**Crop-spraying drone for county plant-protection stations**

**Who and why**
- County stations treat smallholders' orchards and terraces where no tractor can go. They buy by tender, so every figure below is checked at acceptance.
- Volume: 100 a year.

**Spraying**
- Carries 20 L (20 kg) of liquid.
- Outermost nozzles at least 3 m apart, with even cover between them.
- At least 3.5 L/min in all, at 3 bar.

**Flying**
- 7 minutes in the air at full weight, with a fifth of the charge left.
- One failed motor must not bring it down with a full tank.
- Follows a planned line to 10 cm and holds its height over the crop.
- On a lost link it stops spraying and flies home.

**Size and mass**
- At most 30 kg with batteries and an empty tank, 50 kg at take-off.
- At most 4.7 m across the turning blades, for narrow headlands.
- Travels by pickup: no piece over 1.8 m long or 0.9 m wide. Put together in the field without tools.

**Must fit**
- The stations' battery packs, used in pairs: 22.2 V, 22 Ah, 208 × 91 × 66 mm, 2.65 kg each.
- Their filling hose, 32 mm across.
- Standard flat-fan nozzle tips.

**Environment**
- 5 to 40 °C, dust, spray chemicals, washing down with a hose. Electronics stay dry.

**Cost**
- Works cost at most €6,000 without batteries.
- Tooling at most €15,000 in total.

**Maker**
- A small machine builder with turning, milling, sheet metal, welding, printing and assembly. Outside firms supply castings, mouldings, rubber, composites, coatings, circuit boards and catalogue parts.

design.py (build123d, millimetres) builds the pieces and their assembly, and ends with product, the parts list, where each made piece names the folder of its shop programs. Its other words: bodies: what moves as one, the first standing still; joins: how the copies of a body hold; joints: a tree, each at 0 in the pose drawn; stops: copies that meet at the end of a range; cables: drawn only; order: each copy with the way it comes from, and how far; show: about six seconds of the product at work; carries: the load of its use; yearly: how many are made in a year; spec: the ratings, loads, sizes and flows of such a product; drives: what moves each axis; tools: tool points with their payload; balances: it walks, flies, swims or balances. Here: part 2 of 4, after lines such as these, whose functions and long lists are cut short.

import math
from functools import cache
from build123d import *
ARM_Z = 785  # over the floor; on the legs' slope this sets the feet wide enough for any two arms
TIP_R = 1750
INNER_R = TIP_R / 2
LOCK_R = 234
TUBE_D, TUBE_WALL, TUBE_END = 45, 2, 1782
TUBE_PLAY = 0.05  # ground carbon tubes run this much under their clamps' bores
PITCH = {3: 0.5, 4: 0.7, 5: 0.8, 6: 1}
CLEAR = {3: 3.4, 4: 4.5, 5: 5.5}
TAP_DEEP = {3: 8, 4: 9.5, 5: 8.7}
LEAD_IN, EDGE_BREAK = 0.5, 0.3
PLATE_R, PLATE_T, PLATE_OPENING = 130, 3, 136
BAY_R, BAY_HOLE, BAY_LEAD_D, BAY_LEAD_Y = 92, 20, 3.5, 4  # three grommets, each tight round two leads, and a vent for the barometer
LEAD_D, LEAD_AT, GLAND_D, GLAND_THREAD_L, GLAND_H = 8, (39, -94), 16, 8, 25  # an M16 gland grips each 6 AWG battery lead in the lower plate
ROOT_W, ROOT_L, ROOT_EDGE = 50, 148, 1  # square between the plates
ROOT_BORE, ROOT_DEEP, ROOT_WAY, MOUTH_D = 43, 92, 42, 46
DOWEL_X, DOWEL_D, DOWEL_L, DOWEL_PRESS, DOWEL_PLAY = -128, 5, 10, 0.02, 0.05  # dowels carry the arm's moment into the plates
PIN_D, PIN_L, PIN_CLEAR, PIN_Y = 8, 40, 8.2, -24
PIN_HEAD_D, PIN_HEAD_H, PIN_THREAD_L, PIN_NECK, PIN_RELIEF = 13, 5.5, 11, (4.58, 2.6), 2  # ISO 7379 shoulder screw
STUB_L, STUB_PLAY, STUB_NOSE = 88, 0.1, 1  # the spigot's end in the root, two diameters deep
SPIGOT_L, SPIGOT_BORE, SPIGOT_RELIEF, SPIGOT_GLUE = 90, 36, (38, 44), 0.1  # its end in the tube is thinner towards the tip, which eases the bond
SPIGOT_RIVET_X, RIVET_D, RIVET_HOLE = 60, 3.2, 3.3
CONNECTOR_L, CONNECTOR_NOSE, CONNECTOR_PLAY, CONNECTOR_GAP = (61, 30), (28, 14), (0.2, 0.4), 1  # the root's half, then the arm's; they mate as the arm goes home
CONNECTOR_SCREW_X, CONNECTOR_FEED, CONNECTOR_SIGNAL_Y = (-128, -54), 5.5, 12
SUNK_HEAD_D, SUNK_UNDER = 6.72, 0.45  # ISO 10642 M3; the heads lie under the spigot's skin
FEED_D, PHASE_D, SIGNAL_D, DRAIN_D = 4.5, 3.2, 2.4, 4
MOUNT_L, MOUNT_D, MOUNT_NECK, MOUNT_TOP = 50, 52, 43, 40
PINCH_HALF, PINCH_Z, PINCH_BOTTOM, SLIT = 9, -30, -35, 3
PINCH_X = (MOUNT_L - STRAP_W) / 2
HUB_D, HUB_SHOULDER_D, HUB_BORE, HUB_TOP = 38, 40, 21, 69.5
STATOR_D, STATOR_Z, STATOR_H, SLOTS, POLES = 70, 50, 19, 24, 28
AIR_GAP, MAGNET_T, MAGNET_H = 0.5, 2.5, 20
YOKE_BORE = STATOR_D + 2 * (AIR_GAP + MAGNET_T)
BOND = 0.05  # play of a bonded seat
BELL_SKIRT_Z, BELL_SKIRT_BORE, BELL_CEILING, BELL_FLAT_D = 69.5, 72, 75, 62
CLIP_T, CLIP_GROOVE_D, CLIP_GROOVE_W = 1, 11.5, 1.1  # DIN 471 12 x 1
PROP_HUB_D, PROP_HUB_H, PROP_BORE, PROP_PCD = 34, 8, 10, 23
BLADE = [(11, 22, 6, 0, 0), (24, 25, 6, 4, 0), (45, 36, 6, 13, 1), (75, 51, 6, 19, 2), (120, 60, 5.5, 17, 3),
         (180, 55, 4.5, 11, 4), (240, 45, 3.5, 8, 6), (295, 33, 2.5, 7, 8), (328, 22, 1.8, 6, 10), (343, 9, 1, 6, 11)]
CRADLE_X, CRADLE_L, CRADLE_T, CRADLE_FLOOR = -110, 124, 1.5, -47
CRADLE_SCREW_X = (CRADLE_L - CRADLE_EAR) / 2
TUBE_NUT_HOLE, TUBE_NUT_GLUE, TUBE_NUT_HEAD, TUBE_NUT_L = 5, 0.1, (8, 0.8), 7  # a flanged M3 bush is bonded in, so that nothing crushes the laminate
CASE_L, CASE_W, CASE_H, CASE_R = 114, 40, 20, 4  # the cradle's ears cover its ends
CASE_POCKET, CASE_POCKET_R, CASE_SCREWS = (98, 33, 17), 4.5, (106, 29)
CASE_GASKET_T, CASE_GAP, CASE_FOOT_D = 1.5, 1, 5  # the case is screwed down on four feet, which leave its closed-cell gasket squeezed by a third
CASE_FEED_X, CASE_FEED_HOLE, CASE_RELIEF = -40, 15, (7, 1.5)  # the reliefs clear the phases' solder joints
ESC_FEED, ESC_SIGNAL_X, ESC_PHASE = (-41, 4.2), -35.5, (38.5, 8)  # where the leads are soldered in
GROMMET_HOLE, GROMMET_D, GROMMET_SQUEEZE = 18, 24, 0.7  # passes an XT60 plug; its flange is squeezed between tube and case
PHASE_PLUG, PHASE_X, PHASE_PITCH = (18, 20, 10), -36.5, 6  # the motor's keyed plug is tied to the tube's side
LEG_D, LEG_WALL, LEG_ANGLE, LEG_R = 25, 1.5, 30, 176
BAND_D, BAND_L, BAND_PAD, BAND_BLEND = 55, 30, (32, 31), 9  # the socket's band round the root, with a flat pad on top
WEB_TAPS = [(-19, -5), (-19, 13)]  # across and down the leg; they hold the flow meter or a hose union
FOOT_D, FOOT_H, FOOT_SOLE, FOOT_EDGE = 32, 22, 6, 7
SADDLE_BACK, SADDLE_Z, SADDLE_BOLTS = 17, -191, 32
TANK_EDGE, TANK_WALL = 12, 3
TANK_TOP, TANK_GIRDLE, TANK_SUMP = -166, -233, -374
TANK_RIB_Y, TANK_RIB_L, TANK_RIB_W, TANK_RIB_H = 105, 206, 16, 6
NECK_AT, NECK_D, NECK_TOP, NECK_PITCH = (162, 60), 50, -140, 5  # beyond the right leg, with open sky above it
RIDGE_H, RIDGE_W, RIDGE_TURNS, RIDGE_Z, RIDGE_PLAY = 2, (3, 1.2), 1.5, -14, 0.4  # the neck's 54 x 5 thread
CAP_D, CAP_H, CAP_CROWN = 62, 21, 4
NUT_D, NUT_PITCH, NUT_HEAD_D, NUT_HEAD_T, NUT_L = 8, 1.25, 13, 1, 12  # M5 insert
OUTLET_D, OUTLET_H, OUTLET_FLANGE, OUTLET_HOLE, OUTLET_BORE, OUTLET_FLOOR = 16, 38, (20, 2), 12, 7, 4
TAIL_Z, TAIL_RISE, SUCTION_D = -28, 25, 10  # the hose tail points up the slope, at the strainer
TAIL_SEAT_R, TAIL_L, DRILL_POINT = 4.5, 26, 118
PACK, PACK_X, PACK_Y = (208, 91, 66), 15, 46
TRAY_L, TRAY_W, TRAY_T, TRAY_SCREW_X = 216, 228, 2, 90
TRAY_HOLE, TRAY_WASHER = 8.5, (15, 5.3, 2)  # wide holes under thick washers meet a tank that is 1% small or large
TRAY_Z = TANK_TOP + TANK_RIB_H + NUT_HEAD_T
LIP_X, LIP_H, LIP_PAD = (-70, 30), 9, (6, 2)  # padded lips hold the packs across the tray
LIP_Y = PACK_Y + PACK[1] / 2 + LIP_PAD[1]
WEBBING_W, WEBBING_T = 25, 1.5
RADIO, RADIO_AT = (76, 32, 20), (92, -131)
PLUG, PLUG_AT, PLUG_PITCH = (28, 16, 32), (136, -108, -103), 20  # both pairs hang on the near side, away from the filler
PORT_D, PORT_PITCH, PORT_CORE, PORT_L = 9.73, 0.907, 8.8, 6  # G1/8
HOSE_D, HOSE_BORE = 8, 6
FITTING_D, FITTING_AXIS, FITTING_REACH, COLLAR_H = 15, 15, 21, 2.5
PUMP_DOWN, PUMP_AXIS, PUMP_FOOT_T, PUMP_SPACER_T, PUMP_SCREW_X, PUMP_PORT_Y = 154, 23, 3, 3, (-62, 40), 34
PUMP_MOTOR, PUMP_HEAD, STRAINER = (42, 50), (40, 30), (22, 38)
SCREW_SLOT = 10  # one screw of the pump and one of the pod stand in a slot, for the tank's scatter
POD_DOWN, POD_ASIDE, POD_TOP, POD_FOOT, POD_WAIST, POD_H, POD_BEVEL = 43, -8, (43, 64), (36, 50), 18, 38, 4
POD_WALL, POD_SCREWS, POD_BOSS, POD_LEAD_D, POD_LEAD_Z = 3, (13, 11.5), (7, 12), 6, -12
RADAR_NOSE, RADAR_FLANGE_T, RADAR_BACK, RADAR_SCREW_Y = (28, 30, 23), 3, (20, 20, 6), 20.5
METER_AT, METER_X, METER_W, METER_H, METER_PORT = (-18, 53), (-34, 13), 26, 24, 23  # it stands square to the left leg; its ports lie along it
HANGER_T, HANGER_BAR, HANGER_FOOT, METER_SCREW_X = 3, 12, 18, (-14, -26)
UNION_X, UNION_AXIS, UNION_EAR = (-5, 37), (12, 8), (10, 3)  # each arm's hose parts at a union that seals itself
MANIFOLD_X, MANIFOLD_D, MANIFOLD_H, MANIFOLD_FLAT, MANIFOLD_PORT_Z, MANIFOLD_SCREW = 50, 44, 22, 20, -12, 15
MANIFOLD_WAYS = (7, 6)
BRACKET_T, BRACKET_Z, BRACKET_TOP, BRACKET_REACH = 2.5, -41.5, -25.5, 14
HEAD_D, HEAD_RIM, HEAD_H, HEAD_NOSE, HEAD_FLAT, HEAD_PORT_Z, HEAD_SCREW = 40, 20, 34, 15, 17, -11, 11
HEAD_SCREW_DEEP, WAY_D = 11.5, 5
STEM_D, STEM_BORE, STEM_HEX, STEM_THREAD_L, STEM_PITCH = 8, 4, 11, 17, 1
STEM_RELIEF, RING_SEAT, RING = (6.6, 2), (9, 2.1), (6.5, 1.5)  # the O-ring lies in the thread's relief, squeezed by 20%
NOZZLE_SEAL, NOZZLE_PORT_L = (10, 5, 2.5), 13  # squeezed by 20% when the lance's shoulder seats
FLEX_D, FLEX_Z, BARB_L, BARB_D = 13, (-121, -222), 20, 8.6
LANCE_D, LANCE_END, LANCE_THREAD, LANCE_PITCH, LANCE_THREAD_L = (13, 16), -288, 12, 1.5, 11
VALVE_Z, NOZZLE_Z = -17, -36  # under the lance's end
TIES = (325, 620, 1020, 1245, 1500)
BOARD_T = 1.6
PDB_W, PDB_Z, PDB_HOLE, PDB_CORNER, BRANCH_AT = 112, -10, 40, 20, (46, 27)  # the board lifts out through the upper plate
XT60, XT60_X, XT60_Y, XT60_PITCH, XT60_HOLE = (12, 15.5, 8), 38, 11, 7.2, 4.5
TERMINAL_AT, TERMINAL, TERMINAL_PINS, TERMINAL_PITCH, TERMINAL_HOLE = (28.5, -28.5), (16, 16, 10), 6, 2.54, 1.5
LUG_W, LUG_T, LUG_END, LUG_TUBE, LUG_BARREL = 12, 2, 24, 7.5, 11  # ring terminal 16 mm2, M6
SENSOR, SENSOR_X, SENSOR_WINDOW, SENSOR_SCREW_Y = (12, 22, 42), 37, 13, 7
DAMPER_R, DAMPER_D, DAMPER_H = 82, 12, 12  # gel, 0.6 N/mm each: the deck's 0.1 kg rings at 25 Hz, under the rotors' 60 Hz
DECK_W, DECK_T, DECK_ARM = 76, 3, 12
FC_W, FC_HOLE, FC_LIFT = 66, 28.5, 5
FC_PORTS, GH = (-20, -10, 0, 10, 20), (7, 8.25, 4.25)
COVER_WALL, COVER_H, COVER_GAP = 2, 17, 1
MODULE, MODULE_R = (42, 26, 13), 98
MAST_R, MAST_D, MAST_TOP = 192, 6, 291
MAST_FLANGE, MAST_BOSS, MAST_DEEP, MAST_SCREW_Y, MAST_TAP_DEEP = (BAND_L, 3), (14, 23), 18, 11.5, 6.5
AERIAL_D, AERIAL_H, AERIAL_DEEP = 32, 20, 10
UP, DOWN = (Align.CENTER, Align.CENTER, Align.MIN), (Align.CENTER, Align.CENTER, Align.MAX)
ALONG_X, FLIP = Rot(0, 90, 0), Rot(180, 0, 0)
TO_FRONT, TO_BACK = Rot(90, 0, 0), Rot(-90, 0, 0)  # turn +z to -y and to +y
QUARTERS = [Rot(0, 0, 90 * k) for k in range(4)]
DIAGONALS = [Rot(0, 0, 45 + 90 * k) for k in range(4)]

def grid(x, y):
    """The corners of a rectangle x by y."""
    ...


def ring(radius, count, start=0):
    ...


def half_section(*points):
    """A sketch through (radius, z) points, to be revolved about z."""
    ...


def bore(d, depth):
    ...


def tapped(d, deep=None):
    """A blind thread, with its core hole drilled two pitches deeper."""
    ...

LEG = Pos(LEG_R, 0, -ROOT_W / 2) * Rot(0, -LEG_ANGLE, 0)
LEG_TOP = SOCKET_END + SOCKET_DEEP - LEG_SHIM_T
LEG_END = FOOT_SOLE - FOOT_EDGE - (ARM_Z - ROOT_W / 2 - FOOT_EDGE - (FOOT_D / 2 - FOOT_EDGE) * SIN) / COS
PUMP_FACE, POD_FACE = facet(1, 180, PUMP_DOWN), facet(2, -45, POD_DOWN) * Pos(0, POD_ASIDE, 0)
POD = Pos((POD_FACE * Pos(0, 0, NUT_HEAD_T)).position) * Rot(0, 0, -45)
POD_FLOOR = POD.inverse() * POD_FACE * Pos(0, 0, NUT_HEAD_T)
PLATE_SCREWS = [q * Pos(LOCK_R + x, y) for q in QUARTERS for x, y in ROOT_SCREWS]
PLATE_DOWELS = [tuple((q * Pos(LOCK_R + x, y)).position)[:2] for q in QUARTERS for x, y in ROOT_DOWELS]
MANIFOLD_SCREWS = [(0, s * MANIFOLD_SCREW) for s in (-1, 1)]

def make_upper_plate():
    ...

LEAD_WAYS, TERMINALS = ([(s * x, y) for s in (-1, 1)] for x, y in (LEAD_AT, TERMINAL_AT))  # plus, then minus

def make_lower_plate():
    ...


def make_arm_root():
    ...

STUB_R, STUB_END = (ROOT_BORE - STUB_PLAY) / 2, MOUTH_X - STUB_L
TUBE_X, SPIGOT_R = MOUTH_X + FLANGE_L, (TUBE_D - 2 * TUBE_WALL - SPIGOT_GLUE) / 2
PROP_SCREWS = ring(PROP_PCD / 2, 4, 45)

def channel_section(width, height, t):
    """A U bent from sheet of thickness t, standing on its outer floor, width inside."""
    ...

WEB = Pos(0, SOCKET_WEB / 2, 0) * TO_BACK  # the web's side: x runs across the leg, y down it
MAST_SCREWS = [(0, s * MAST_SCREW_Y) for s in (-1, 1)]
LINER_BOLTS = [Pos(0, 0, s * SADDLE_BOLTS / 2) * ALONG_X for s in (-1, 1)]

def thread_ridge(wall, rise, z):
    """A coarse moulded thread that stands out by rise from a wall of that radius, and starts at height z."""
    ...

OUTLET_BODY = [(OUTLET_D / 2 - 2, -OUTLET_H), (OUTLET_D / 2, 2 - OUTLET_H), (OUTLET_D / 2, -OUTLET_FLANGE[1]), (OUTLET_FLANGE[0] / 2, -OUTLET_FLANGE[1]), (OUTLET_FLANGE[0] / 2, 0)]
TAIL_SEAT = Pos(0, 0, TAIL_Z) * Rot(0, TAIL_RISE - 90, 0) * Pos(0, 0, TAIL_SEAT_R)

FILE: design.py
OUTLET_SPIGOT = [(OUTLET_HOLE / 2 - 0.1 - LEAD_IN, TANK_WALL), (OUTLET_HOLE / 2 - 0.1, TANK_WALL - LEAD_IN), (OUTLET_HOLE / 2 - 0.1, 0)]


def port():
    """A G1/8 port for a push-in fitting."""
    bore(PORT_D, PORT_L + 2)
    bore(PORT_CORE, PORT_L + 4)


@cache
def make_tank_outlet():
    with BuildPart() as outlet:
        revolve(half_section((0, -OUTLET_H), *OUTLET_BODY, *OUTLET_SPIGOT[::-1], (0, TANK_WALL)), Axis.Z)
        with Locations((0, 0, TANK_WALL)):
            bore(OUTLET_BORE, TANK_WALL + OUTLET_H - OUTLET_FLOOR)
        with Locations(TAIL_SEAT):
            Cylinder(STEM_D / 2, OUTLET_D, align=UP, mode=Mode.SUBTRACT)
            Cone(0, STEM_D / 2, STEM_D / 2 / math.tan(math.radians(DRILL_POINT / 2)), align=DOWN, mode=Mode.SUBTRACT)
            bore(WAY_D, TAIL_SEAT_R)
    return outlet.part


LIP_L, LIP_MIDDLE, LIP_BEND_Y = LIP_X[1] - LIP_X[0], sum(LIP_X) / 2, LIP_Y - TRAY_T


def tray_floor():
    """The tray's flat part, up to where the lips' bends begin."""
    with BuildSketch() as floor:
        Rectangle(TRAY_L, TRAY_W)
        with Locations((RADIO_AT[0] - PACK_X, RADIO_AT[1] + 4)):  # shelf for the data radio
            Rectangle(RADIO[0] + 4, RADIO[1] + 12)
        fillet(floor.vertices(), 4)
        with Locations(*grid(TRAY_L, 2 * PACK_Y)):  # notches that keep the straps in place
            RectangleRounded(TRAY_L - PACK[0], WEBBING_W + 4, 1, mode=Mode.SUBTRACT)
        with Locations(*((LIP_MIDDLE, s * TRAY_W / 2) for s in (-1, 1))):  # the lips are cut free, with a relief at each end
            RectangleRounded(LIP_L + 2 * TRAY_T, TRAY_W - 2 * (LIP_BEND_Y - TRAY_T), TRAY_T / 2, mode=Mode.SUBTRACT)
        with Locations((LIP_MIDDLE, 0)):
            Rectangle(LIP_L, 2 * LIP_BEND_Y)
        with Locations((0, -PACK_Y), (0, PACK_Y)), GridLocations(24, 0, 8, 1):
            SlotOverall(70, 14, rotation=90, mode=Mode.SUBTRACT)
        with Locations(*grid(2 * TRAY_SCREW_X, 2 * TANK_RIB_Y)):
            Circle(TRAY_HOLE / 2, mode=Mode.SUBTRACT)
    return floor.sketch


@cache
def make_battery_tray():
    with BuildPart() as tray:
        extrude(Plane.YZ.offset(LIP_X[0]) * channel_section(2 * LIP_Y, TRAY_T + LIP_H, TRAY_T), LIP_L)
        Box(TRAY_L, 2 * LIP_BEND_Y, TRAY_T, align=UP, mode=Mode.SUBTRACT)
        extrude(tray_floor(), TRAY_T)
    return tray.part


RADAR_SCREWS = [(0, s * RADAR_SCREW_Y) for s in (-1, 1)]
POD_LEAD = Pos(0, POD_TOP[1] / 2, POD_LEAD_Z) * TO_BACK


def pod_section(size, inset=0):
    with BuildSketch() as section:
        Rectangle(size[0] - 2 * inset, size[1] - 2 * inset)
        chamfer(section.vertices(), POD_BEVEL - inset * (2 - math.sqrt(2)))
    return section.sketch


def pod_body(inset):
    """The pod as a solid, set in by inset: upright from the tank's face to its waist, then tapered."""
    with BuildPart(mode=Mode.PRIVATE) as body:
        loft([Pos(0, 0, z) * pod_section(size, inset) for z, size in ((POD_H, POD_TOP), (-POD_WAIST, POD_TOP), (-POD_H, POD_FOOT))], ruled=True)
        split(bisect_by=Plane(POD_FLOOR).offset(inset))
    return body.part


@cache
def make_radar_pod():
    with BuildPart() as pod:
        add(pod_body(0))
        add(pod_body(POD_WALL), mode=Mode.SUBTRACT)
        with BuildSketch(Plane.XY.offset(-POD_H)):
            with Locations(*((0, s * POD_TOP[1] / 2) for s in (-1, 1))):
                SlotCenterToCenter(POD_TOP[1] - 2 * RADAR_SCREW_Y, POD_BOSS[0], rotation=90)
        extrude(amount=POD_BOSS[1])
        add(pod_body(0), mode=Mode.INTERSECT)
        with BuildSketch(Plane(POD_FLOOR)):
            with Locations((POD_SCREWS[0], -POD_SCREWS[1])):
                Circle(CLEAR[5] / 2)
            with Locations(POD_SCREWS):
                SlotOverall(SCREW_SLOT, CLEAR[5], rotation=90)
        extrude(amount=POD_WALL, mode=Mode.SUBTRACT)
        with Locations(*(Pos(x, y, -POD_H) * FLIP for x, y in RADAR_SCREWS)):
            bore(2.3, 10)
        with Locations(POD_LEAD):
            bore(POD_LEAD_D, 2 * POD_WALL)
    return pod.part


# ======== Spray system ========

METER_SCREWS = [(METER_AT[0] + x, METER_AT[1]) for x in METER_SCREW_X]


@cache
def make_meter_hanger():
    (x, top), edge = WEB_TAPS[0], HANGER_BAR / 2
    upper, lower, toe = METER_AT[1] - HANGER_FOOT / 2, METER_AT[1] + HANGER_FOOT / 2, METER_SCREWS[1][0] - edge
    with BuildPart() as hanger:
        with BuildSketch() as outline:
            Polygon((x + edge, top - edge), (x + edge, lower), (toe, lower), (toe, upper), (x - edge, upper), (x - edge, top - edge), align=None)
            fillet(outline.vertices(), 4)
            with Locations(*WEB_TAPS, *METER_SCREWS):
                Circle(CLEAR[3] / 2, mode=Mode.SUBTRACT)
        extrude(amount=HANGER_T)
    return hanger.part


MANIFOLD_PORTS = [q * Pos(MANIFOLD_FLAT, 0, MANIFOLD_PORT_Z) * ALONG_X for q in DIAGONALS]


def manifold_outline():
    with BuildSketch() as outline:
        Circle(MANIFOLD_D / 2)
        Rectangle(2 * MANIFOLD_FLAT, 2 * MANIFOLD_FLAT, rotation=45, mode=Mode.INTERSECT)
    return outline.sketch


@cache
def make_manifold():
    with BuildPart() as manifold:
        extrude(manifold_outline(), -MANIFOLD_H)
        with Locations(*MANIFOLD_PORTS):
            port()
        for at, d in zip(MANIFOLD_PORTS, MANIFOLD_WAYS):
            with Locations(at):
                bore(d, 2 * MANIFOLD_FLAT)
        with Locations(*MANIFOLD_SCREWS):
            Hole(CLEAR[3] / 2)
    return manifold.part


HEAD_SCREWS = [(s * HEAD_SCREW, 0) for s in (-1, 1)]


def angle_section(foot, leg, t):
    """An L bent from sheet of thickness t, with its outer corner at the origin."""
    with BuildSketch() as section:
        Polygon((0, 0), (foot, 0), (foot, t), (t, t), (t, leg), (0, leg), align=None)
        fillet(section.vertices().sort_by_distance((t, t, 0))[0], t)
        fillet(section.vertices().sort_by_distance((0, 0, 0))[0], 2 * t)
    return section.sketch


@cache
def make_stalk_bracket():
    back = PINCH_HALF + BRACKET_T
    with BuildPart() as bracket:
        extrude(Plane.YZ * Pos(-back, 0) * angle_section(back + BRACKET_REACH, BRACKET_TOP - BRACKET_Z, BRACKET_T), MOUNT_L / 2, both=True)
        with Locations(*(Pos(x, -back, PINCH_Z - BRACKET_Z) * TO_FRONT for x in (-PINCH_X, PINCH_X))):
            bore(CLEAR[4], BRACKET_T)
        with Locations(*HEAD_SCREWS):
            Hole(CLEAR[4] / 2)
    return bracket.part


HEAD_SIDE = [(HEAD_NOSE / 2, -HEAD_H), (HEAD_D / 2, -HEAD_RIM), (HEAD_D / 2, -LEAD_IN), (HEAD_D / 2 - LEAD_IN, 0)]
HEAD_TAP_L, HEAD_WAY_L = STEM_THREAD_L + 2, HEAD_H + HEAD_PORT_Z + 3
HEAD_PORT = Pos(0, HEAD_FLAT, HEAD_PORT_Z) * TO_BACK


@cache
def make_stalk_head():
    with BuildPart() as head:
        revolve(half_section((0, -HEAD_H), *HEAD_SIDE, (0, 0)), Axis.Z)
        with Locations(HEAD_PORT):
            Box(HEAD_D, 2 * HEAD_H, 10, align=UP, mode=Mode.SUBTRACT)
            port()
            bore(WAY_D, HEAD_FLAT)
        with Locations(Pos(0, 0, -HEAD_H) * FLIP):
            bore(*RING_SEAT)
            Cone(RING_SEAT[0] / 2, RING_SEAT[0] / 2 + EDGE_BREAK, EDGE_BREAK, align=DOWN, mode=Mode.SUBTRACT)
            bore(STEM_D, HEAD_TAP_L)  # tapped M8 x 1
            bore(STEM_D - STEM_PITCH, HEAD_WAY_L)
        with Locations(*HEAD_SCREWS):
            tapped(4, HEAD_SCREW_DEEP)
    return head.part


def barb(end, way):
    """A hose tail's side, from its tip at z = end; way is +1 if the tail runs up from there."""
    return [(STEM_D / 2 - 0.4, end), (BARB_D / 2, end + way * 4), (STEM_D / 2, end + way * 5), (STEM_D / 2, end + way * BARB_L)]


TAIL_SIDE = [*barb(TAIL_L, -1)[:-1], (STEM_D / 2, 0)]


@cache
def make_outlet_tail():
    with BuildPart() as tail:
        revolve(half_section((0, TAIL_L), *TAIL_SIDE, (0, 0)), Axis.Z)
        Hole(WAY_D / 2)
    return tail.part


STEM_END = FLEX_Z[0] - BARB_L - (BRACKET_Z - HEAD_H)
STEM_TAIL = barb(STEM_END, 1)
STEM_THREAD = [(STEM_D / 2 - 0.7, STEM_THREAD_L), (STEM_D / 2, STEM_THREAD_L - 0.7), (STEM_D / 2, STEM_RELIEF[1]), (STEM_RELIEF[0] / 2, STEM_RELIEF[1]), (STEM_RELIEF[0] / 2, 0)]


@cache
def make_stalk_stem():
    with BuildPart() as stem:
        revolve(half_section((0, STEM_END), *STEM_TAIL, *STEM_THREAD[::-1], (0, STEM_THREAD_L)), Axis.Z)
        with BuildSketch():
            RegularPolygon(STEM_HEX / 2, 6, major_radius=False)
        extrude(amount=STEM_END + BARB_L)
        Hole(STEM_BORE / 2)
    return stem.part


LANCE_TOP = FLEX_Z[1] + BARB_L - LANCE_END
LANCE_TAIL = [*barb(LANCE_TOP, -1), (LANCE_D[0] / 2, LANCE_TOP - BARB_L), (LANCE_D[1] / 2, LANCE_TOP / 3), (LANCE_D[1] / 2, 0)]
LANCE_NOSE = [(LANCE_THREAD / 2 - 1, -LANCE_THREAD_L), (LANCE_THREAD / 2, 1 - LANCE_THREAD_L), (LANCE_THREAD / 2, -3), (LANCE_THREAD / 2 - 1, -3), (LANCE_THREAD / 2 - 1, 0)]


@cache
def make_lance():
    with BuildPart() as lance:
        revolve(half_section((0, LANCE_TOP), *LANCE_TAIL, *LANCE_NOSE[::-1], (0, -LANCE_THREAD_L)), Axis.Z)
        Hole(WAY_D / 2)
    return lance.part


# ======== Electronics ========

PDB_SCREWS, FC_SCREWS = grid(2 * PDB_HOLE, 2 * PDB_HOLE), grid(2 * FC_HOLE, 2 * FC_HOLE)


@cache
def make_distribution_board():
    with BuildPart() as board:
        with BuildSketch() as flat:
            Rectangle(PDB_W, PDB_W)
            chamfer(flat.vertices(), PDB_CORNER)
            with Locations(*PDB_SCREWS):
                Circle(3.2 / 2, mode=Mode.SUBTRACT)
            with Locations(*TERMINALS), GridLocations(TERMINAL_PITCH, TERMINAL_PITCH, TERMINAL_PINS, TERMINAL_PINS):
                Circle(TERMINAL_HOLE / 2, mode=Mode.SUBTRACT)
            with PolarLocations(XT60_X, 4), GridLocations(0, 2 * XT60_Y, 1, 2), GridLocations(0, XT60_PITCH, 1, 2):
                Circle(XT60_HOLE / 2, mode=Mode.SUBTRACT)
        extrude(amount=BOARD_T)
    return board.part


@cache
def make_flight_board():
    with BuildPart() as board:
        with BuildSketch():
            Rectangle(FC_W, FC_W)
            with Locations(*FC_SCREWS):
                Circle(3.2 / 2, mode=Mode.SUBTRACT)
        extrude(amount=BOARD_T)
    return board.part


@cache
def make_flight_deck():
    with BuildPart() as deck:
        with BuildSketch():
            RectangleRounded(DECK_W, DECK_W, 3)
            for turn in (45, 135):
                SlotCenterToCenter(2 * DAMPER_R, DECK_ARM, rotation=turn)
            Circle(FC_HOLE - 4, mode=Mode.SUBTRACT)
            with Locations(*ring(DAMPER_R, 4, 45)):
                Circle(CLEAR[3] / 2, mode=Mode.SUBTRACT)
            with Locations(*FC_SCREWS):
                Circle(3 / 2, mode=Mode.SUBTRACT)  # tapped M3
        extrude(amount=DECK_T)
    return deck.part


@cache
def make_flight_cover():
    inside, board_top = FC_W + 2 * COVER_GAP, FC_LIFT + BOARD_T
    with BuildPart() as cover:
        with BuildSketch(Plane.XY.offset(0.3)):
            RectangleRounded(inside + 2 * COVER_WALL, inside + 2 * COVER_WALL, 3)
        extrude(amount=COVER_H - 0.3)
        fillet(cover.faces().sort_by(Axis.Z)[-1].edges(), 1.5)
        Box(inside, inside, COVER_H - COVER_WALL, align=UP, mode=Mode.SUBTRACT)
        with Locations(*((x, y, board_top) for x, y in FC_SCREWS)):
            Cylinder(3.5, COVER_H - 1 - board_top, align=UP)
            Hole(CLEAR[3] / 2)
        with Locations(*(q * Pos(inside / 2, 0, 0) for q in QUARTERS)):  # windows for the plugs
            Box(3 * COVER_WALL, 2 * FC_PORTS[-1] + GH[1] + 1, board_top + GH[2] + 1, align=UP, mode=Mode.SUBTRACT)
    return cover.part


MAST_SIDE = [(MAST_BOSS[0] / 2 - 1, MAST_BOSS[1]), (MAST_BOSS[0] / 2, MAST_BOSS[1] - 1), (MAST_BOSS[0] / 2, MAST_FLANGE[1]), (MAST_FLANGE[0] / 2, MAST_FLANGE[1]), (MAST_FLANGE[0] / 2, 0)]


@cache
def make_mast_base():
    with BuildPart() as base:
        revolve(half_section((0, MAST_BOSS[1]), *MAST_SIDE, (0, 0)), Axis.Z)
        with Locations((0, 0, MAST_BOSS[1])):
            bore(MAST_D, MAST_DEEP)
        with Locations(*MAST_SCREWS):
            Hole(CLEAR[3] / 2)
    return base.part


# ======== Bought parts ========


def sleeve(outside, inside, height, align=UP):
    Cylinder(outside / 2, height, align=align)
    Cylinder(inside / 2, height, align=align, mode=Mode.SUBTRACT)


@cache
def make_spacer(outside, inside, height):
    with BuildPart() as spacer:
        sleeve(outside, inside, height)
    return spacer.part


@cache
def make_cap_screw(d, length):
    head, key = {3: (5.5, 2.5), 4: (7, 3), 5: (8.5, 4), 6: (10, 5)}[d]
    with BuildPart() as screw:
        Cylinder(head / 2, d, align=UP)
        Cylinder(d / 2, length, align=DOWN)
        with BuildSketch(Plane.XY.offset(d)):
            RegularPolygon(key / 2, 6, major_radius=False)
        extrude(amount=-0.55 * d, mode=Mode.SUBTRACT)
    return screw.part


@cache
def make_button_screw(d, length):
    head, key = 1.9 * d, {3: 2, 4: 2.5, 5: 3}[d]
    with BuildPart() as screw:
        revolve(half_section((0, -length), (d / 2, -length), (d / 2, 0), (head / 2, 0), (head / 2, 0.1 * d), (0.4 * head, 0.32 * d), (0.22 * head, 0.55 * d), (0, 0.55 * d)), Axis.Z)
        with BuildSketch(Plane.XY.offset(0.55 * d)):
            RegularPolygon(key / 2, 6, major_radius=False)
        extrude(amount=-0.35 * d, mode=Mode.SUBTRACT)
    return screw.part


@cache
def make_tapping_screw():
    with BuildPart() as screw:
        revolve(half_section((0, -9.5), (0.3, -9.5), (1.45, -7.2), (1.45, 0), (2.75, 0), (2.75, 1.4), (1.8, 2.4), (0, 2.4)), Axis.Z)
    return screw.part


@cache
def make_sunk_screw():
    cone = (SUNK_HEAD_D - 3) / 2
    with BuildPart() as screw:
        revolve(half_section((0, -8), (3 / 2, -8), (3 / 2, -cone), (SUNK_HEAD_D / 2, 0), (0, 0)), Axis.Z)
        with BuildSketch():
            RegularPolygon(1, 6, major_radius=False)
        extrude(amount=-1.3, mode=Mode.SUBTRACT)
    return screw.part


@cache
def make_standoff():
    with BuildPart() as standoff:
        with BuildSketch():
            RegularPolygon(5.5 / 2, 6, major_radius=False)
            Circle(3 / 2, mode=Mode.SUBTRACT)
        extrude(amount=PDB_Z + ROOT_W / 2)
    return standoff.part


@cache
def make_lock_pin():
    with BuildPart() as pin:
        with Locations((0, 0, PIN_L)):
            Cylinder(PIN_HEAD_D / 2, PIN_HEAD_H, align=UP)
        chamfer(pin.edges().group_by(Axis.Z)[-1], 0.04 * PIN_HEAD_D)
        with BuildSketch(Plane.XY.offset(PIN_L + PIN_HEAD_H)):
            RegularPolygon(2, 6, major_radius=False)
        extrude(amount=-3.3, mode=Mode.SUBTRACT)
        Cylinder(0.47 * PIN_D, PIN_L, align=UP)
        Cylinder(PIN_D / 2, PIN_L - PIN_RELIEF, align=UP)  # the ground shoulder
        chamfer(pin.edges().group_by(Axis.Z)[0], 0.03 * PIN_D)
        Cylinder(PIN_NECK[0] / 2, PIN_NECK[1], align=DOWN)
        with Locations((0, 0, -PIN_NECK[1])):
            Cylinder(6 / 2, PIN_THREAD_L - PIN_NECK[1], align=DOWN)
        chamfer(pin.edges().group_by(Axis.Z)[0], 0.6 * PITCH[6])
    return pin.part


CONNECTOR_X = (STUB_END - CONNECTOR_GAP - CONNECTOR_L[0], STUB_END + CONNECTOR_L[1])  # the backs, where the leads come out
CONNECTOR_D = (ROOT_WAY - CONNECTOR_PLAY[0], SPIGOT_BORE - CONNECTOR_PLAY[1])
CONTACTS, CONTACT_D, CONTACT_L = grid(2 * CONNECTOR_FEED, 2 * CONNECTOR_FEED), 4, 10


def connector_taps(half):
    return [Pos(CONNECTOR_SCREW_X[half], 0, 0) * side * Pos(0, 0, CONNECTOR_D[half] / 2) for side in (TO_FRONT, TO_BACK)]


@cache
def make_root_connector():
    """The live half, with shrouded sockets. Its signal contacts and its seals are not drawn"""
    with BuildPart() as connector:
        with Locations(Pos(CONNECTOR_X[0], 0, 0) * ALONG_X):
            Cylinder(CONNECTOR_D[0] / 2, CONNECTOR_L[0], align=UP)
            Cylinder(CONNECTOR_NOSE[0] / 2, CONNECTOR_L[0] + CONNECTOR_NOSE[1], align=UP)
        chamfer(connector.faces().sort_by(Axis.X)[-1].edges(), STUB_NOSE)
        with Locations(*(Pos(STUB_END - CONNECTOR_GAP + CONNECTOR_NOSE[1], y, z) * ALONG_X for y, z in CONTACTS)):
            bore(CONTACT_D, CONTACT_L)
        with Locations(*connector_taps(0)):
            bore(3, TAP_DEEP[3])
    return connector.part


@cache
def make_arm_connector():
    with BuildPart() as connector:
        with Locations(Pos(STUB_END, 0, 0) * ALONG_X * FLIP):
            Cylinder(CONNECTOR_D[1] / 2, CONNECTOR_L[1], align=DOWN)
            bore(CONNECTOR_NOSE[0] + CONNECTOR_PLAY[1], CONNECTOR_NOSE[1])
        with Locations(*(Pos(STUB_END + CONNECTOR_NOSE[1], y, z) * ALONG_X for y, z in CONTACTS)):
            Cylinder(CONTACT_D / 2, CONTACT_L, align=DOWN)
        with Locations(*connector_taps(1)):
            bore(3, TAP_DEEP[3])
    return connector.part


@cache
def make_dowel(length):
    with BuildPart() as dowel:
        Cylinder(DOWEL_D / 2, length, align=UP)
        chamfer(dowel.edges().filter_by(GeomType.CIRCLE), LEAD_IN)
    return dowel.part


@cache
def make_rivet():
    """A closed-end blind rivet as set, with the stump of its mandrel in it."""
    r, grip = RIVET_D / 2, (TUBE_D - SPIGOT_BORE) / 2
    with BuildPart() as rivet:
        revolve(half_section((0, -grip - 3.2), (r, -grip - 3.2), (r + 0.7, -grip - 1.3), (r + 0.4, -grip), (r, -grip), (r, 0), (2 * r, 0), (2 * r, 0.4), (r + 0.5, 1), (1, 1.2), (1, 0), (0, 0)), Axis.Z)
    return rivet.part


@cache
def make_tank_insert():
    """It is driven in on a mandrel, and its cutting slots are not drawn"""
    with BuildPart() as insert:
        Cylinder(NUT_HEAD_D / 2, NUT_HEAD_T, align=UP)
        Cylinder(NUT_D / 2, NUT_L, align=DOWN)
        Hole(5 / 2)
    return insert.part


@cache
def make_tube_nut():
    with BuildPart() as nut:
        Cylinder(TUBE_NUT_HEAD[0] / 2, TUBE_NUT_HEAD[1], align=UP)
        Cylinder((TUBE_NUT_HOLE - TUBE_NUT_GLUE) / 2, TUBE_NUT_L, align=DOWN)
        Hole(3 / 2)
    return nut.part


@cache
def make_gland():
    with BuildPart() as gland:
        revolve(half_section((0, -GLAND_THREAD_L), (GLAND_D / 2, -GLAND_THREAD_L), (GLAND_D / 2, 0), (7.6, 0), (7.6, 5.5), (10.6, 5.5), (10.6, 19), (10, 20.1), (7.6, GLAND_H), (0, GLAND_H)), Axis.Z)
        with BuildSketch():
            RegularPolygon(19 / 2, 6, major_radius=False)
        extrude(amount=3.5)
        Hole(10 / 2)
    return gland.part


@cache
def make_gland_nut():
    with BuildPart() as nut:
        with BuildSketch():
            RegularPolygon(22 / 2, 6, major_radius=False)
            Circle(GLAND_D / 2, mode=Mode.SUBTRACT)
        extrude(amount=5)
    return nut.part


@cache
def make_o_ring():
    with BuildPart() as seal:
        Torus(sum(RING) / 2, RING[1] / 2)
    return seal.part


@cache
def make_arm_tube():
    start = LOCK_R + TUBE_X
    with BuildPart() as tube:
        with Locations(Pos(start, 0, 0) * ALONG_X):
            sleeve(TUBE_D - TUBE_PLAY, TUBE_D - 2 * TUBE_WALL, TUBE_END - start)
        with Locations(Pos(LOCK_R + SPIGOT_RIVET_X, 0, 0) * TO_FRONT):
            Hole(RIVET_HOLE / 2)
        for r in (INNER_R, TIP_R):
            with Locations((r + CRADLE_X + CASE_FEED_X, 0, 0)):
                bore(GROMMET_HOLE, TUBE_D)
            with Locations((r + PHASE_X - DRAIN_D / 2, 0, 0)):
                bore(DRAIN_D, TUBE_D)
            with Locations(*(Pos(r + CRADLE_X + s * CRADLE_SCREW_X, 0, 0) * TO_FRONT for s in (-1, 1))):
                Hole(TUBE_NUT_HOLE / 2)
            with Locations(Pos(r + PINCH_X, 0, 0) * TO_BACK):
                bore(3.1, TUBE_D)
    return tube.part


CASE_Z = CRADLE_FLOOR + CRADLE_T + CASE_GAP

@cache
def make_tube_grommet():
    """As fitted, with its flange drawn to the tube's curve; it is tight round the three leads."""
    inner, face = TUBE_D / 2 - TUBE_WALL, GROMMET_SQUEEZE - CASE_Z - CASE_H
    with BuildPart() as grommet:
        with Locations((0, 0, face)):
            Cylinder(GROMMET_D / 2, face / 2, align=DOWN)
        with Locations(ALONG_X):
            Cylinder((TUBE_D - TUBE_PLAY) / 2, TUBE_D, mode=Mode.SUBTRACT)
        with Locations((0, 0, face)):
            Cylinder(GROMMET_HOLE / 2, face - inner + 4.5, align=DOWN)
        with Locations((0, 0, inner - 2.5)):
            Cone(GROMMET_HOLE / 2, GROMMET_HOLE / 2 + 0.7, 2, align=DOWN)
        with Locations(*((ESC_FEED[0] - CASE_FEED_X, s * ESC_FEED[1]) for s in (-1, 1))):
            Hole(FEED_D / 2)
        with Locations((ESC_SIGNAL_X - CASE_FEED_X, 0)):
            Hole(SIGNAL_D / 2)
    return grommet.part


def plate_bung():
    """A soft plug for the lower plate: a flange above it and a barb below."""
    flange, rim, barb, r = 2, 2.5, 0.8, BAY_HOLE / 2
    return half_section((0, -2.5), (r - barb, -2.5), (r + barb, 0), (r, 0), (r, PLATE_T), (r + rim, PLATE_T), (r + rim, PLATE_T + flange), (0, PLATE_T + flange))


@cache
def make_plate_grommet():
    with BuildPart() as grommet:
        revolve(plate_bung(), Axis.Z)
        with Locations((0, -BAY_LEAD_Y), (0, BAY_LEAD_Y)):
            Hole(BAY_LEAD_D / 2)
    return grommet.part


@cache
def make_bay_vent():
    with BuildPart() as vent:
        revolve(plate_bung(), Axis.Z)
        with Locations((0, 0, PLATE_T + 1.5)):  # the membrane is the skin that is left
            bore(BAY_HOLE / 2, 3 * PLATE_T)
    return vent.part


@cache
def make_tube_plug():
    inside = TUBE_D - 2 * TUBE_WALL
    with BuildPart() as plug:
        Cylinder(TUBE_D / 2, 4, align=UP)
        fillet(plug.faces().sort_by(Axis.Z)[-1].edges(), 2)
        sleeve(inside, inside - 4, 9, DOWN)
    return plug.part


@cache
def make_leg():
    with BuildPart() as leg:
        with Locations((0, 0, LEG_TOP)):
            sleeve(LEG_D - TUBE_PLAY, LEG_D - 2 * LEG_WALL, LEG_TOP - LEG_END, DOWN)
        with Locations(*(Pos(0, 0, SADDLE_Z) * at for at in LINER_BOLTS)):
            Hole(CLEAR[5] / 2)
    return leg.part


@cache
def make_foot():
    with BuildPart() as foot:
        with Locations((0, 0, -FOOT_SOLE)):
            Cylinder(FOOT_D / 2, FOOT_H, align=UP)
        fillet(foot.faces().sort_by(Axis.Z)[0].edges(), FOOT_EDGE)
        chamfer(foot.faces().sort_by(Axis.Z)[-1].edges(), 6, 2.5)
        Cylinder(LEG_D / 2 - 0.4, FOOT_H, align=UP, mode=Mode.SUBTRACT)
    return foot.part


@cache
def make_stator_core():
    back = 22
    with BuildPart() as core:
        with BuildSketch(Plane.XY.offset(STATOR_Z)):
            Circle(STATOR_D / 2)
            Circle(STATOR_D / 2 - 1.5, mode=Mode.SUBTRACT)
            with PolarLocations(STATOR_D / 2, SLOTS, 180 / SLOTS):
                Rectangle(6, 2, mode=Mode.SUBTRACT)
            with PolarLocations((back + STATOR_D / 2) / 2 - 1, SLOTS):
                Rectangle(STATOR_D / 2 - back + 0.5, 3)
            Circle(back)
            Circle(HUB_D / 2, mode=Mode.SUBTRACT)
        extrude(amount=STATOR_H)
    return core.part


@cache
def make_stator_winding():
    inner, outer, head = 22.5, 33, 3
    with BuildPart(mode=Mode.PRIVATE) as coil:
        with BuildSketch(Plane.YZ.offset(inner)):
            SlotOverall(STATOR_H + 2 * head, 5.6, rotation=90)
            Rectangle(3, STATOR_H, mode=Mode.SUBTRACT)
        extrude(amount=outer - inner)
    with BuildPart() as winding:
        with Locations((0, 0, STATOR_Z + STATOR_H / 2)), PolarLocations(0, SLOTS):
            add(coil.part)
        with Locations((0, 0, STATOR_Z - head + 0.7)):  # the links from coil to coil
            Cylinder(inner + 1, 1.8, align=UP)
            Cylinder(inner - 2, 1.8, align=UP, mode=Mode.SUBTRACT)
    return winding.part


@cache
def make_magnet_ring():
    inner = STATOR_D / 2 + AIR_GAP
    with BuildPart() as magnets:
        with BuildSketch(Plane.XY.offset(BELL_SKIRT_Z)):
            Circle((YOKE_BORE - BOND) / 2)
            Circle(inner, mode=Mode.SUBTRACT)
            with PolarLocations(inner, POLES):
                Rectangle(2 * MAGNET_T - 1.2, 1.2, mode=Mode.SUBTRACT)
        extrude(amount=-MAGNET_H)
    return magnets.part


@cache
def make_circlip():
    inner, lug, back, gap, wide = CLIP_GROOVE_D / 2, 3.3, 1.8, 3.3, 3.4
    with BuildPart() as clip:
        with BuildSketch():
            with Locations((0, 0.2 * back)):
                Circle(inner + 0.8 * back)
            with Locations((0, -0.6 * inner)):
                Rectangle(gap + 2 * wide, inner + lug, align=(Align.CENTER, Align.MAX))
            Circle(inner + lug, mode=Mode.INTERSECT)
            Circle(inner, mode=Mode.SUBTRACT)
            Rectangle(gap, 2 * (inner + lug), align=(Align.CENTER, Align.MAX), mode=Mode.SUBTRACT)
            with Locations(*((s * (gap + wide) / 2, -inner - 0.8) for s in (-1, 1))):
                Circle(0.85, mode=Mode.SUBTRACT)
        extrude(amount=CLIP_T)
    return clip.part


@cache
def make_propeller(hand):
    """hand is 1 for a propeller that turns anticlockwise as seen from above, -1 for the other."""
    with BuildPart(mode=Mode.PRIVATE) as blade:
        for radius, chord, thick, pitch, rise in BLADE:
            with BuildSketch(Plane.YZ.offset(radius) * Pos(0, PROP_HUB_H / 2 + rise) * Rot(0, 0, hand * pitch)):
                with BuildLine():
                    nose, tail = (hand * 0.45 * chord, 0), (-hand * 0.55 * chord, 0)
                    Spline(tail, (-hand * 0.2 * chord, 0.45 * thick), (hand * 0.2 * chord, 0.58 * thick), (hand * 0.4 * chord, 0.3 * thick), nose)
                    Spline(nose, (hand * 0.38 * chord, -0.28 * thick), (hand * 0.15 * chord, -0.42 * thick), (-hand * 0.2 * chord, -0.28 * thick), tail)
                make_face()
        loft()
    with BuildPart() as propeller:
        Cylinder(PROP_HUB_D / 2, PROP_HUB_H, align=UP)
        with PolarLocations(0, 2):
            add(blade.part)
        Hole(PROP_BORE / 2)
        with Locations(*PROP_SCREWS):
            Hole(3.2 / 2)
    return propeller.part


@cache
def make_box(length, width, height, edge):
    with BuildPart() as box:
        Box(length, width, height, align=UP)
        fillet(box.edges().filter_by(Axis.Z), edge)
        chamfer(box.faces().sort_by(Axis.Z)[-1].edges(), edge / 3)
    return box.part


@cache
def make_power_plug(length, width, height, male, poles=2):
    """Half of a keyed plug pair; its mating face is at x = 0, its body lies towards +x, and its key, beside the minus pole, towards +y."""
    with BuildPart() as plug:
        with BuildSketch(Plane.YZ) as face:
            Rectangle(width, height)
            chamfer(face.vertices().group_by(Axis.X)[-1], height / 4)
        extrude(amount=length)
        with Locations(ALONG_X), GridLocations(0, width / 2 if poles == 2 else PHASE_PITCH, 1, poles):
            if male:
                Cylinder(height / 2 / poles, length / 3, align=DOWN)
            else:
                Cylinder(height / 2 / poles, length / 3, align=UP, mode=Mode.SUBTRACT)
    return plug.part


@cache
def make_power_terminal():
    """Its pins are not drawn"""
    with BuildPart() as terminal:
        Box(*TERMINAL, align=UP)
        Hole(6 / 2)
    return terminal.part


@cache
def make_lug():
    barrel = LUG_END - LUG_BARREL
    with BuildPart() as lug:
        with BuildSketch():
            Circle(LUG_W / 2)
            Rectangle(LUG_W / 2, LUG_W, align=(Align.MIN, Align.CENTER))
            Circle(6.4 / 2, mode=Mode.SUBTRACT)
        extrude(amount=LUG_T)
        for x, width, height in ((LUG_W / 2, LUG_W, LUG_T), (barrel, LUG_TUBE, LUG_TUBE)):  # the flat palm opens into the tube
            with BuildSketch(Plane.YZ.offset(x)), Locations((0, height / 2)):
                RectangleRounded(width, height, 0.45 * height)
        loft()
        with Locations(Pos(LUG_END, 0, LUG_TUBE / 2) * ALONG_X):
            Cylinder(LUG_TUBE / 2, LUG_BARREL, align=DOWN)
            bore(LUG_TUBE - LUG_T, LUG_BARREL)
    return lug.part


LUG_Z = PDB_Z + BOARD_T + TERMINAL[2]


@cache
def make_current_sensor():
    with BuildPart() as sensor:
        Box(*SENSOR, align=UP)
        fillet(sensor.edges().filter_by(Axis.X).group_by(Axis.Z)[-1], 6)
        with Locations(Pos(0, 0, ROOT_W / 2 + LUG_Z + LUG_TUBE / 2) * ALONG_X):
            Hole(SENSOR_WINDOW / 2)
        with Locations(*(Pos(0, s * SENSOR_SCREW_Y) * FLIP for s in (-1, 1))):
            bore(3, TAP_DEEP[3])
    return sensor.part


@cache
def make_signal_plug():
    with BuildPart() as plug:
        Box(*GH, align=(Align.MAX, Align.CENTER, Align.MIN))
        with Locations((0, 0, 0.5)):
            Box(2, GH[1] - 2, GH[2] - 1, align=(Align.MIN, Align.CENTER, Align.MIN))
    return plug.part


@cache
def make_damper():
    with BuildPart() as damper:
        r = DAMPER_D / 2
        revolve(half_section((0, -5), (1.5, -5), (1.5, 0), (r, 0), (r, DAMPER_H), (1.5, DAMPER_H), (1.5, DAMPER_H - 4), (0, DAMPER_H - 4)), Axis.Z)
    return damper.part


@cache
def make_battery():
    with BuildPart() as pack:
        Box(*PACK, align=UP)
        fillet(pack.edges().filter_by(Axis.X), 5)
        fillet(pack.faces().filter_by(Axis.X).edges(), 2)
    return pack.part


@cache
def make_battery_strap():
    length, height = PACK[0], PACK[2] + TRAY_T
    with BuildPart() as strap:
        with BuildSketch(Plane.XZ), Locations((0, height / 2)):
            RectangleRounded(length + 2 * WEBBING_T, height + 2 * WEBBING_T, WEBBING_T)
            Rectangle(length, height, mode=Mode.SUBTRACT)
        extrude(amount=WEBBING_W / 2, both=True)
        with Locations((length / 3, 0, height)):
            Box(30, WEBBING_W + 4, 4, align=UP)  # buckle
    return strap.part


CAP_INSIDE = NECK_D / 2 + RIDGE_H + RIDGE_PLAY


@cache
def make_filler_cap():
    with BuildPart() as cap:
        with BuildSketch(Plane.XY.offset(CAP_CROWN)):
            Circle(CAP_D / 2)
            with PolarLocations(CAP_D / 2 + 1.5, 18):
                Circle(3, mode=Mode.SUBTRACT)
        extrude(amount=-CAP_H)
        bore(2 * CAP_INSIDE, CAP_H)
        with Locations(QUARTERS[1]):
            add(thread_ridge(CAP_INSIDE, -RIDGE_H, RIDGE_Z - NECK_PITCH / 4))
        Cylinder(6, CAP_CROWN + 1.5, align=UP)  # breather
        Hole(1)
    return cap.part


@cache
def make_fitting(mouths):
    """A push-in fitting on a G1/8 stud: straight with no side mouths, an elbow with one, a tee with two."""
    with BuildPart() as fitting:
        with BuildSketch():
            RegularPolygon(13 / 2, 6, major_radius=False)
        extrude(amount=5)
        Cylinder(PORT_D / 2, PORT_L, align=DOWN)
        Cylinder(FITTING_D / 2 - 1.2, FITTING_AXIS, align=UP)
        for mouth in fitting_mouths(mouths):
            with Locations(mouth):
                Cylinder(FITTING_D / 2, FITTING_REACH + 7 * (mouths == 1) if mouths else FITTING_REACH - 5, align=DOWN)
        with Locations((0, 0, FITTING_AXIS)):
            bore(HOSE_BORE - 0.4, FITTING_AXIS + PORT_L)
        for mouth in fitting_mouths(mouths):
            with Locations(mouth):
                bore(HOSE_BORE + 0.4, FITTING_REACH + 3.5 * (mouths == 1) if mouths else FITTING_REACH - 5)
                bore(HOSE_D, 15)
    return fitting.part


def fitting_mouths(mouths):
    return [Rot(0, 0, 180 * k) * Pos(-FITTING_REACH, 0, FITTING_AXIS) * Rot(0, -90, 0) for k in range(mouths)] or [Pos(0, 0, FITTING_REACH)]


@cache
def make_pump():
    (motor_d, motor_l), (head_d, head_l) = PUMP_MOTOR, PUMP_HEAD
    with BuildPart() as pump:
        with Locations(Pos(0, 0, PUMP_AXIS) * ALONG_X):
            Cylinder(motor_d / 2, motor_l, align=DOWN)
            fillet(pump.faces().sort_by(Axis.X)[0].edges(), 3)
            with Locations((0, 0, -motor_l)):
                Cylinder(7, 3, align=DOWN)
            Box(head_d - 4, head_d - 4, head_l / 2, align=UP)  # eccentric housing
            with Locations((0, 0, head_l / 2)):
                Cone(head_d / 2, STRAINER[0] / 2 + 2, head_l / 2, align=UP)  # valve head
        with BuildSketch():
            SlotCenterPoint((sum(PUMP_SCREW_X) / 2, 0), (PUMP_SCREW_X[1], 0), 22)
        extrude(amount=PUMP_FOOT_T)
        with Locations((head_l / 4, 0, 0)):
            Box(head_l / 4, 20, PUMP_AXIS, align=UP)
        with Locations(Pos(head_l / 2 - 2, 0, PUMP_AXIS + 10) * TO_BACK):
            Cylinder(4.5, PUMP_PORT_Y - 1, align=UP)
        with Locations(PUMP_OUTLET):
            Cylinder(FITTING_D / 2, 28, align=DOWN)
            bore(HOSE_D, 15)  # push-in socket
            bore(HOSE_BORE, 24)
        with BuildSketch():
            with Locations((PUMP_SCREW_X[0], 0)):
                SlotOverall(SCREW_SLOT, CLEAR[5])
            with Locations((PUMP_SCREW_X[1], 0)):
                Circle(CLEAR[5] / 2)
        extrude(amount=PUMP_FOOT_T, mode=Mode.SUBTRACT)
        with Locations(Pos(0, 0, PUMP_AXIS) * ALONG_X):
            with Locations((0, 0, -4)):
                bore(27, motor_l - 8)
            with Locations((0, 0, 12)):
                bore(20, 11)
                bore(5.05, motor_l + 16)
            with Locations((0, 0, head_l)):
                bore(PORT_D, PORT_L + 2)
    return pump.part


PUMP_OUTLET = Pos(PUMP_HEAD[1] / 2 - 23, PUMP_PORT_Y, PUMP_AXIS + 10) * Rot(0, -90, 0)


@cache
def make_pump_rotor():
    with BuildPart() as rotor:
        with Locations((0, 0, 11)):
            Cylinder(2.5, PUMP_MOTOR[1] + 13, align=DOWN)
        with Locations((0, 0, -4.2)):
            Cylinder(13, PUMP_MOTOR[1] - 20, align=DOWN)  # armature
            Cylinder(5, PUMP_MOTOR[1] - 8.4, align=DOWN)  # commutator
        with Locations((1.5, 0, 3)):
            Cylinder(7, 7, align=UP)  # eccentric
    return rotor.part


@cache
def make_strainer():
    d, length = STRAINER
    with BuildPart() as strainer:
        revolve(half_section((3, -PORT_L), (PORT_D / 2, -PORT_L), (PORT_D / 2, 0), (d / 2, 0), (d / 2, length - 14), (7, length - 8), (7, length), (SUCTION_D / 2, length),
                             (SUCTION_D / 2, length - 12), (d / 2 - 3, length - 16), (d / 2 - 3, 3), (3, 3)), Axis.Z)
    return strainer.part


@cache
def make_flow_meter():
    with BuildPart() as meter:
        with BuildSketch(), Locations((sum(METER_X) / 2, 0)):
            RectangleRounded(METER_X[1] - METER_X[0], METER_W, 3)
        extrude(amount=METER_H)
        chamfer(meter.faces().sort_by(Axis.Z)[-1].edges(), 1.5)
        with Locations(*METER_MOUTHS):
            Cylinder(FITTING_D / 2, METER_PORT, align=DOWN)
            bore(HOSE_D, METER_PORT)
        with Locations((0, 0, METER_H - 4)):
            bore(METER_W - 8, METER_H - 8)  # turbine chamber
        with Locations(*(Pos(x, 0) * FLIP for x in METER_SCREW_X)):
            bore(3, TAP_DEEP[3])
    return meter.part


METER_MOUTHS = [Pos(0, 0, METER_H / 2) * side * Pos(0, 0, METER_PORT) for side in (TO_BACK, TO_FRONT)]  # in, then out
UNION_MOUTHS = [Pos(x, *UNION_AXIS) * Rot(0, turn, 0) for x, turn in zip(UNION_X, (-90, 90))]


@cache
def make_hose_union():
    """Its check valve is not drawn"""
    with BuildPart() as union:
        with BuildSketch():
            SlotCenterPoint((0, UNION_AXIS[0] / 2), (0, 0), UNION_EAR[0])
            Circle(CLEAR[3] / 2, mode=Mode.SUBTRACT)
        extrude(amount=UNION_EAR[1])
        with Locations(UNION_MOUTHS[0]):
            Cylinder(FITTING_D / 2, UNION_X[1] - UNION_X[0], align=DOWN)
            bore(HOSE_BORE, UNION_X[1] - UNION_X[0])
        with Locations(*UNION_MOUTHS):
            bore(HOSE_D, 15)
    return union.part


@cache
def make_radar():
    with BuildPart() as radar:
        extrude(pod_section(POD_FOOT), -RADAR_FLANGE_T)
        with BuildSketch(Plane.XY.offset(-RADAR_FLANGE_T)):
            RectangleRounded(*RADAR_NOSE[:2], 2)
        extrude(amount=-RADAR_NOSE[2])
        chamfer(radar.faces().sort_by(Axis.Z)[0].edges(), 1)
        Box(*RADAR_BACK, align=UP)
        with Locations(*RADAR_SCREWS):
            Hole(3.2 / 2)
    return radar.part


@cache
def make_nozzle_body():
    with BuildPart() as body:
        Cylinder(10, -NOZZLE_Z, align=DOWN)
        Cylinder(7.5, 10 - NOZZLE_Z, align=DOWN)
        with Locations(Pos(4, 0, VALVE_Z) * ALONG_X):
            Cylinder(14, 18, align=UP)  # diaphragm chamber
        fillet(body.faces().sort_by(Axis.X)[-1].edges(), 2)
        bore(LANCE_THREAD, LANCE_THREAD_L + 1)
        bore(NOZZLE_SEAL[0], NOZZLE_PORT_L)
        Hole(WAY_D / 2)
    return body.part


@cache
def make_valve_cap():
    with BuildPart() as cap:
        Cylinder(8, 6, align=UP)
        fillet(cap.faces().sort_by(Axis.Z)[-1].edges(), 2)
    return cap.part


@cache
def make_nozzle_cap():
    with BuildPart() as cap:
        Cylinder(13, 20, align=DOWN)
        chamfer(cap.edges().filter_by(GeomType.CIRCLE), 2)
        with BuildSketch(Plane.YZ), Locations((0, -11)):
            RectangleRounded(39, 15, 5)  # wings
        extrude(amount=2, both=True)
        bore(15, 14)
        Hole(5)
    return cap.part


@cache
def make_nozzle_tip():
    with BuildPart() as tip:
        revolve(half_section((2, 0), (7.5, 0), (7.5, -4), (5, -4), (5, -12), (3, -14), (0.5, -14), (2, -10)), Axis.Z)
        with Locations((0, 0, -13)):
            Box(12, 1, 2, align=DOWN, mode=Mode.SUBTRACT)  # the fan's slit
    return tip.part


@cache
def make_hose_clip():
    with BuildPart() as clip:
        with BuildSketch():
            Circle(FLEX_D / 2 + 0.4)
            with Locations((FLEX_D / 2 + 0.5, 0)):
                Rectangle(3, 4)
            Circle(FLEX_D / 2 - 0.3, mode=Mode.SUBTRACT)
        extrude(amount=3, both=True)
    return clip.part


HOSE_Y = (TUBE_D + HOSE_D) / 2 + 0.3


@cache
def make_hose_tie():
    with BuildPart() as tie:
        with BuildSketch(Plane.YZ):
            for grow, mode in ((1.2, Mode.ADD), (0, Mode.SUBTRACT)):
                big, small = (TUBE_D - TUBE_PLAY) / 2 + grow, HOSE_D / 2 + 0.3 + grow
                x = (big - small) / HOSE_Y
                y = math.sqrt(1 - x * x)
                with BuildLine():
                    tube = ThreePointArc((big * x, big * y), (-big, 0), (big * x, -big * y))
                    hose = ThreePointArc((HOSE_Y + small * x, -small * y), (HOSE_Y + small, 0), (HOSE_Y + small * x, small * y))
                    Line(tube @ 1, hose @ 0)
                    Line(hose @ 1, tube @ 0)
                make_face(mode=mode)
            with Locations((-TUBE_D / 2 - 2.2, 0)):
                Rectangle(3.6, 5)
        extrude(amount=1.8, both=True)
    return tie.part


PHASE_Y = -(TUBE_D - TUBE_PLAY + PHASE_PLUG[2]) / 2


@cache
def make_plug_tie():
    """It lies round the tube and over both ends of the motor's plug pair, which it keeps shut."""
    with BuildPart() as tie:
        with BuildSketch(Plane.YZ):
            for grow, mode in ((1, Mode.ADD), (0, Mode.SUBTRACT)):
                r, y, z = (TUBE_D - TUBE_PLAY) / 2 + grow, PHASE_Y - PHASE_PLUG[2] / 2 - grow, PHASE_PLUG[0] + grow
                turn = math.atan2(z, y) - math.acos(r / math.hypot(y, z))
                with BuildLine():
                    tube = ThreePointArc((r * math.cos(turn), r * math.sin(turn)), (r, 0), (r * math.cos(turn), -r * math.sin(turn)))
                    Polyline(tube @ 1, (y, -z), (y, z), tube @ 0)
                make_face(mode=mode)
        extrude(amount=1.25, both=True)
    return tie.part


@cache
def make_tray_pad():
    with BuildPart() as pad:
        Box(LIP_L, LIP_PAD[1], LIP_PAD[0], align=DOWN)
    return pad.part


MAST_FOOT = BAND_PAD[1] + MAST_BOSS[1] - MAST_DEEP
MAST_L = MAST_TOP - AERIAL_H + AERIAL_DEEP - MAST_FOOT


@cache
def make_aerial():
    with BuildPart() as aerial:
        Cone(MAST_D, AERIAL_D / 2, 6, align=UP)
        with Locations((0, 0, 6)):
            Cylinder(AERIAL_D / 2, AERIAL_H - 6, align=UP)
        fillet(aerial.faces().sort_by(Axis.Z)[-1].edges(), 5)
        Cylinder(MAST_D / 2, AERIAL_DEEP, align=UP, mode=Mode.SUBTRACT)
    return aerial.part


# ======== Places ========

HUB = Pos(0, 0, ARM_Z)
ARM_NAMES = ["right", "far", "left", "near"]
ARMS = [HUB * q for q in QUARTERS]
LOCKS = [arm * Pos(LOCK_R, 0, 0) for arm in ARMS]
LEGS = [arm * LEG for arm in ARMS]
STATIONS = [arm * Pos(r, 0, 0) for arm in ARMS for r in (INNER_R, TIP_R)]
ROTOR_NAMES = [f"{arm} {place} rotor" for arm in ARM_NAMES for place in ("inner", "tip")]
HANDS = [(-1) ** (i // 2 + i + 1) for i in range(8)]  # the rotors of an arm turn against each other, the tips alternate
ROTORS = [Pos(station.position) for station in STATIONS]
CRADLES = [station * Pos(CRADLE_X, 0, CRADLE_FLOOR) for station in STATIONS]
CASES = [station * Pos(CRADLE_X, 0, CASE_Z) for station in STATIONS]
CEILINGS = [case * Pos(0, 0, CASE_POCKET[2]) * FLIP for case in CASES]
PHASE_PLUGS = [station * Pos(PHASE_X, PHASE_Y, 0) * Location(Plane.ZX) for station in STATIONS]
SPIGOT_RIVETS = [lock * Pos(SPIGOT_RIVET_X, 0, 0) * side * Pos(0, 0, TUBE_D / 2) for lock in LOCKS for side in (TO_FRONT, TO_BACK)]
TUBE_NUTS = [station * Pos(CRADLE_X + s * CRADLE_SCREW_X, 0, 0) * side * Pos(0, 0, TUBE_D / 2) for station in STATIONS for side in (TO_FRONT, TO_BACK) for s in (-1, 1)]
SPRAYING = [0, 2, 3, 6, 7]  # stations with a nozzle: the boom across the flight path, and one at the tail
TEES, ELBOWS = [2, 6], [0, 3, 7]
STALKS = [STATIONS[i] for i in SPRAYING]
HEAD = Pos(0, 0, BRACKET_Z)
NOZZLES = [stalk * Pos(0, 0, LANCE_END) for stalk in STALKS]
NOZZLE_TIPS = [Pos(nozzle.position) * Pos(0, 0, NOZZLE_Z - 10) * Rot(0, 0, 90) for nozzle in NOZZLES]  # every fan lies across the flight path
HOSED = [0, 1, 3]  # the arms that spray
UNIONS = [LEGS[k] * WEB * Pos(WEB_TAPS[1]) * Rot(0, 0, LEG_ANGLE) for k in HOSED]
HOSE_TIES = [(k, r) for k in HOSED for r in TIES if k or r < INNER_R]
UPPER, LOWER = HUB * Pos(0, 0, ROOT_W / 2 + PLATE_T), HUB * Pos(0, 0, -ROOT_W / 2 - PLATE_T)  # the plates' outer faces
PDB = HUB * Pos(0, 0, PDB_Z)
SOCKET_AT = [q * Pos(XT60_X, s * XT60_Y, BOARD_T + XT60[0]) * Rot(0, -90, 0) for q in QUARTERS for s in (-1, 1)]
DECK = UPPER * Pos(0, 0, DAMPER_H)
FC = DECK * Pos(0, 0, DECK_T + FC_LIFT)
FC_USED = [(k, y) for k in range(4) for y in FC_PORTS if k not in (1, 2) or y != FC_PORTS[0]]  # two sockets, the programmer's and a spare, stay empty
MODULES = [UPPER * q * Pos(MODULE_R, 0, 0) for q in QUARTERS]
MANIFOLD = LOWER * Pos(MANIFOLD_X, 0, 0)
HANGER = LEGS[2] * WEB
METER = HANGER * Pos(*METER_AT, HANGER_T)
TRAY = HUB * Pos(PACK_X, 0, TRAY_Z)
PUMP = HUB * PUMP_FACE * Pos(0, 0, NUT_HEAD_T + PUMP_SPACER_T)
PUMP_SHAFT = PUMP * Pos(0, 0, PUMP_AXIS) * ALONG_X
RADAR = HUB * POD * Pos(0, 0, -POD_H)
OUTLET = HUB * Pos(0, 0, TANK_SUMP)
TAIL = OUTLET * TAIL_SEAT
MAST = HUB * Pos(MAST_R, 0, 0)
PLUG_PAIRS = [HUB * Pos(PLUG_AT) * Pos(0, -n * PLUG_PITCH, 0) * TO_FRONT for n in range(2)]
ELBOW_AT = [STATIONS[i] * HEAD * HEAD_PORT for i in ELBOWS]
TEE_AT = [STATIONS[i] * HEAD * HEAD_PORT for i in TEES]
FITTING_AT = [MANIFOLD * at for at in MANIFOLD_PORTS]
CAP = HUB * Pos(*NECK_AT, NECK_TOP)

if __name__ == "__main__":
    collar = make_spacer(HOSE_D + 5, HOSE_D, COLLAR_H)
    assembly = Compound(children=[
        LOWER * make_lower_plate(),  # Lower plate-1
        UPPER * Pos(0, 0, -PLATE_T) * make_upper_plate(),  # Upper plate-1
        *[lock * make_arm_root() for lock in LOCKS],  # Arm root
        *[face * at * make_cap_screw(5, 10) for face in (LOWER * FLIP, UPPER) for at in PLATE_SCREWS],  # Root screw
        *[face * Pos(at) * make_dowel(DOWEL_L) for face in (LOWER, UPPER * Pos(0, 0, -DOWEL_L)) for at in PLATE_DOWELS],  # Root dowel
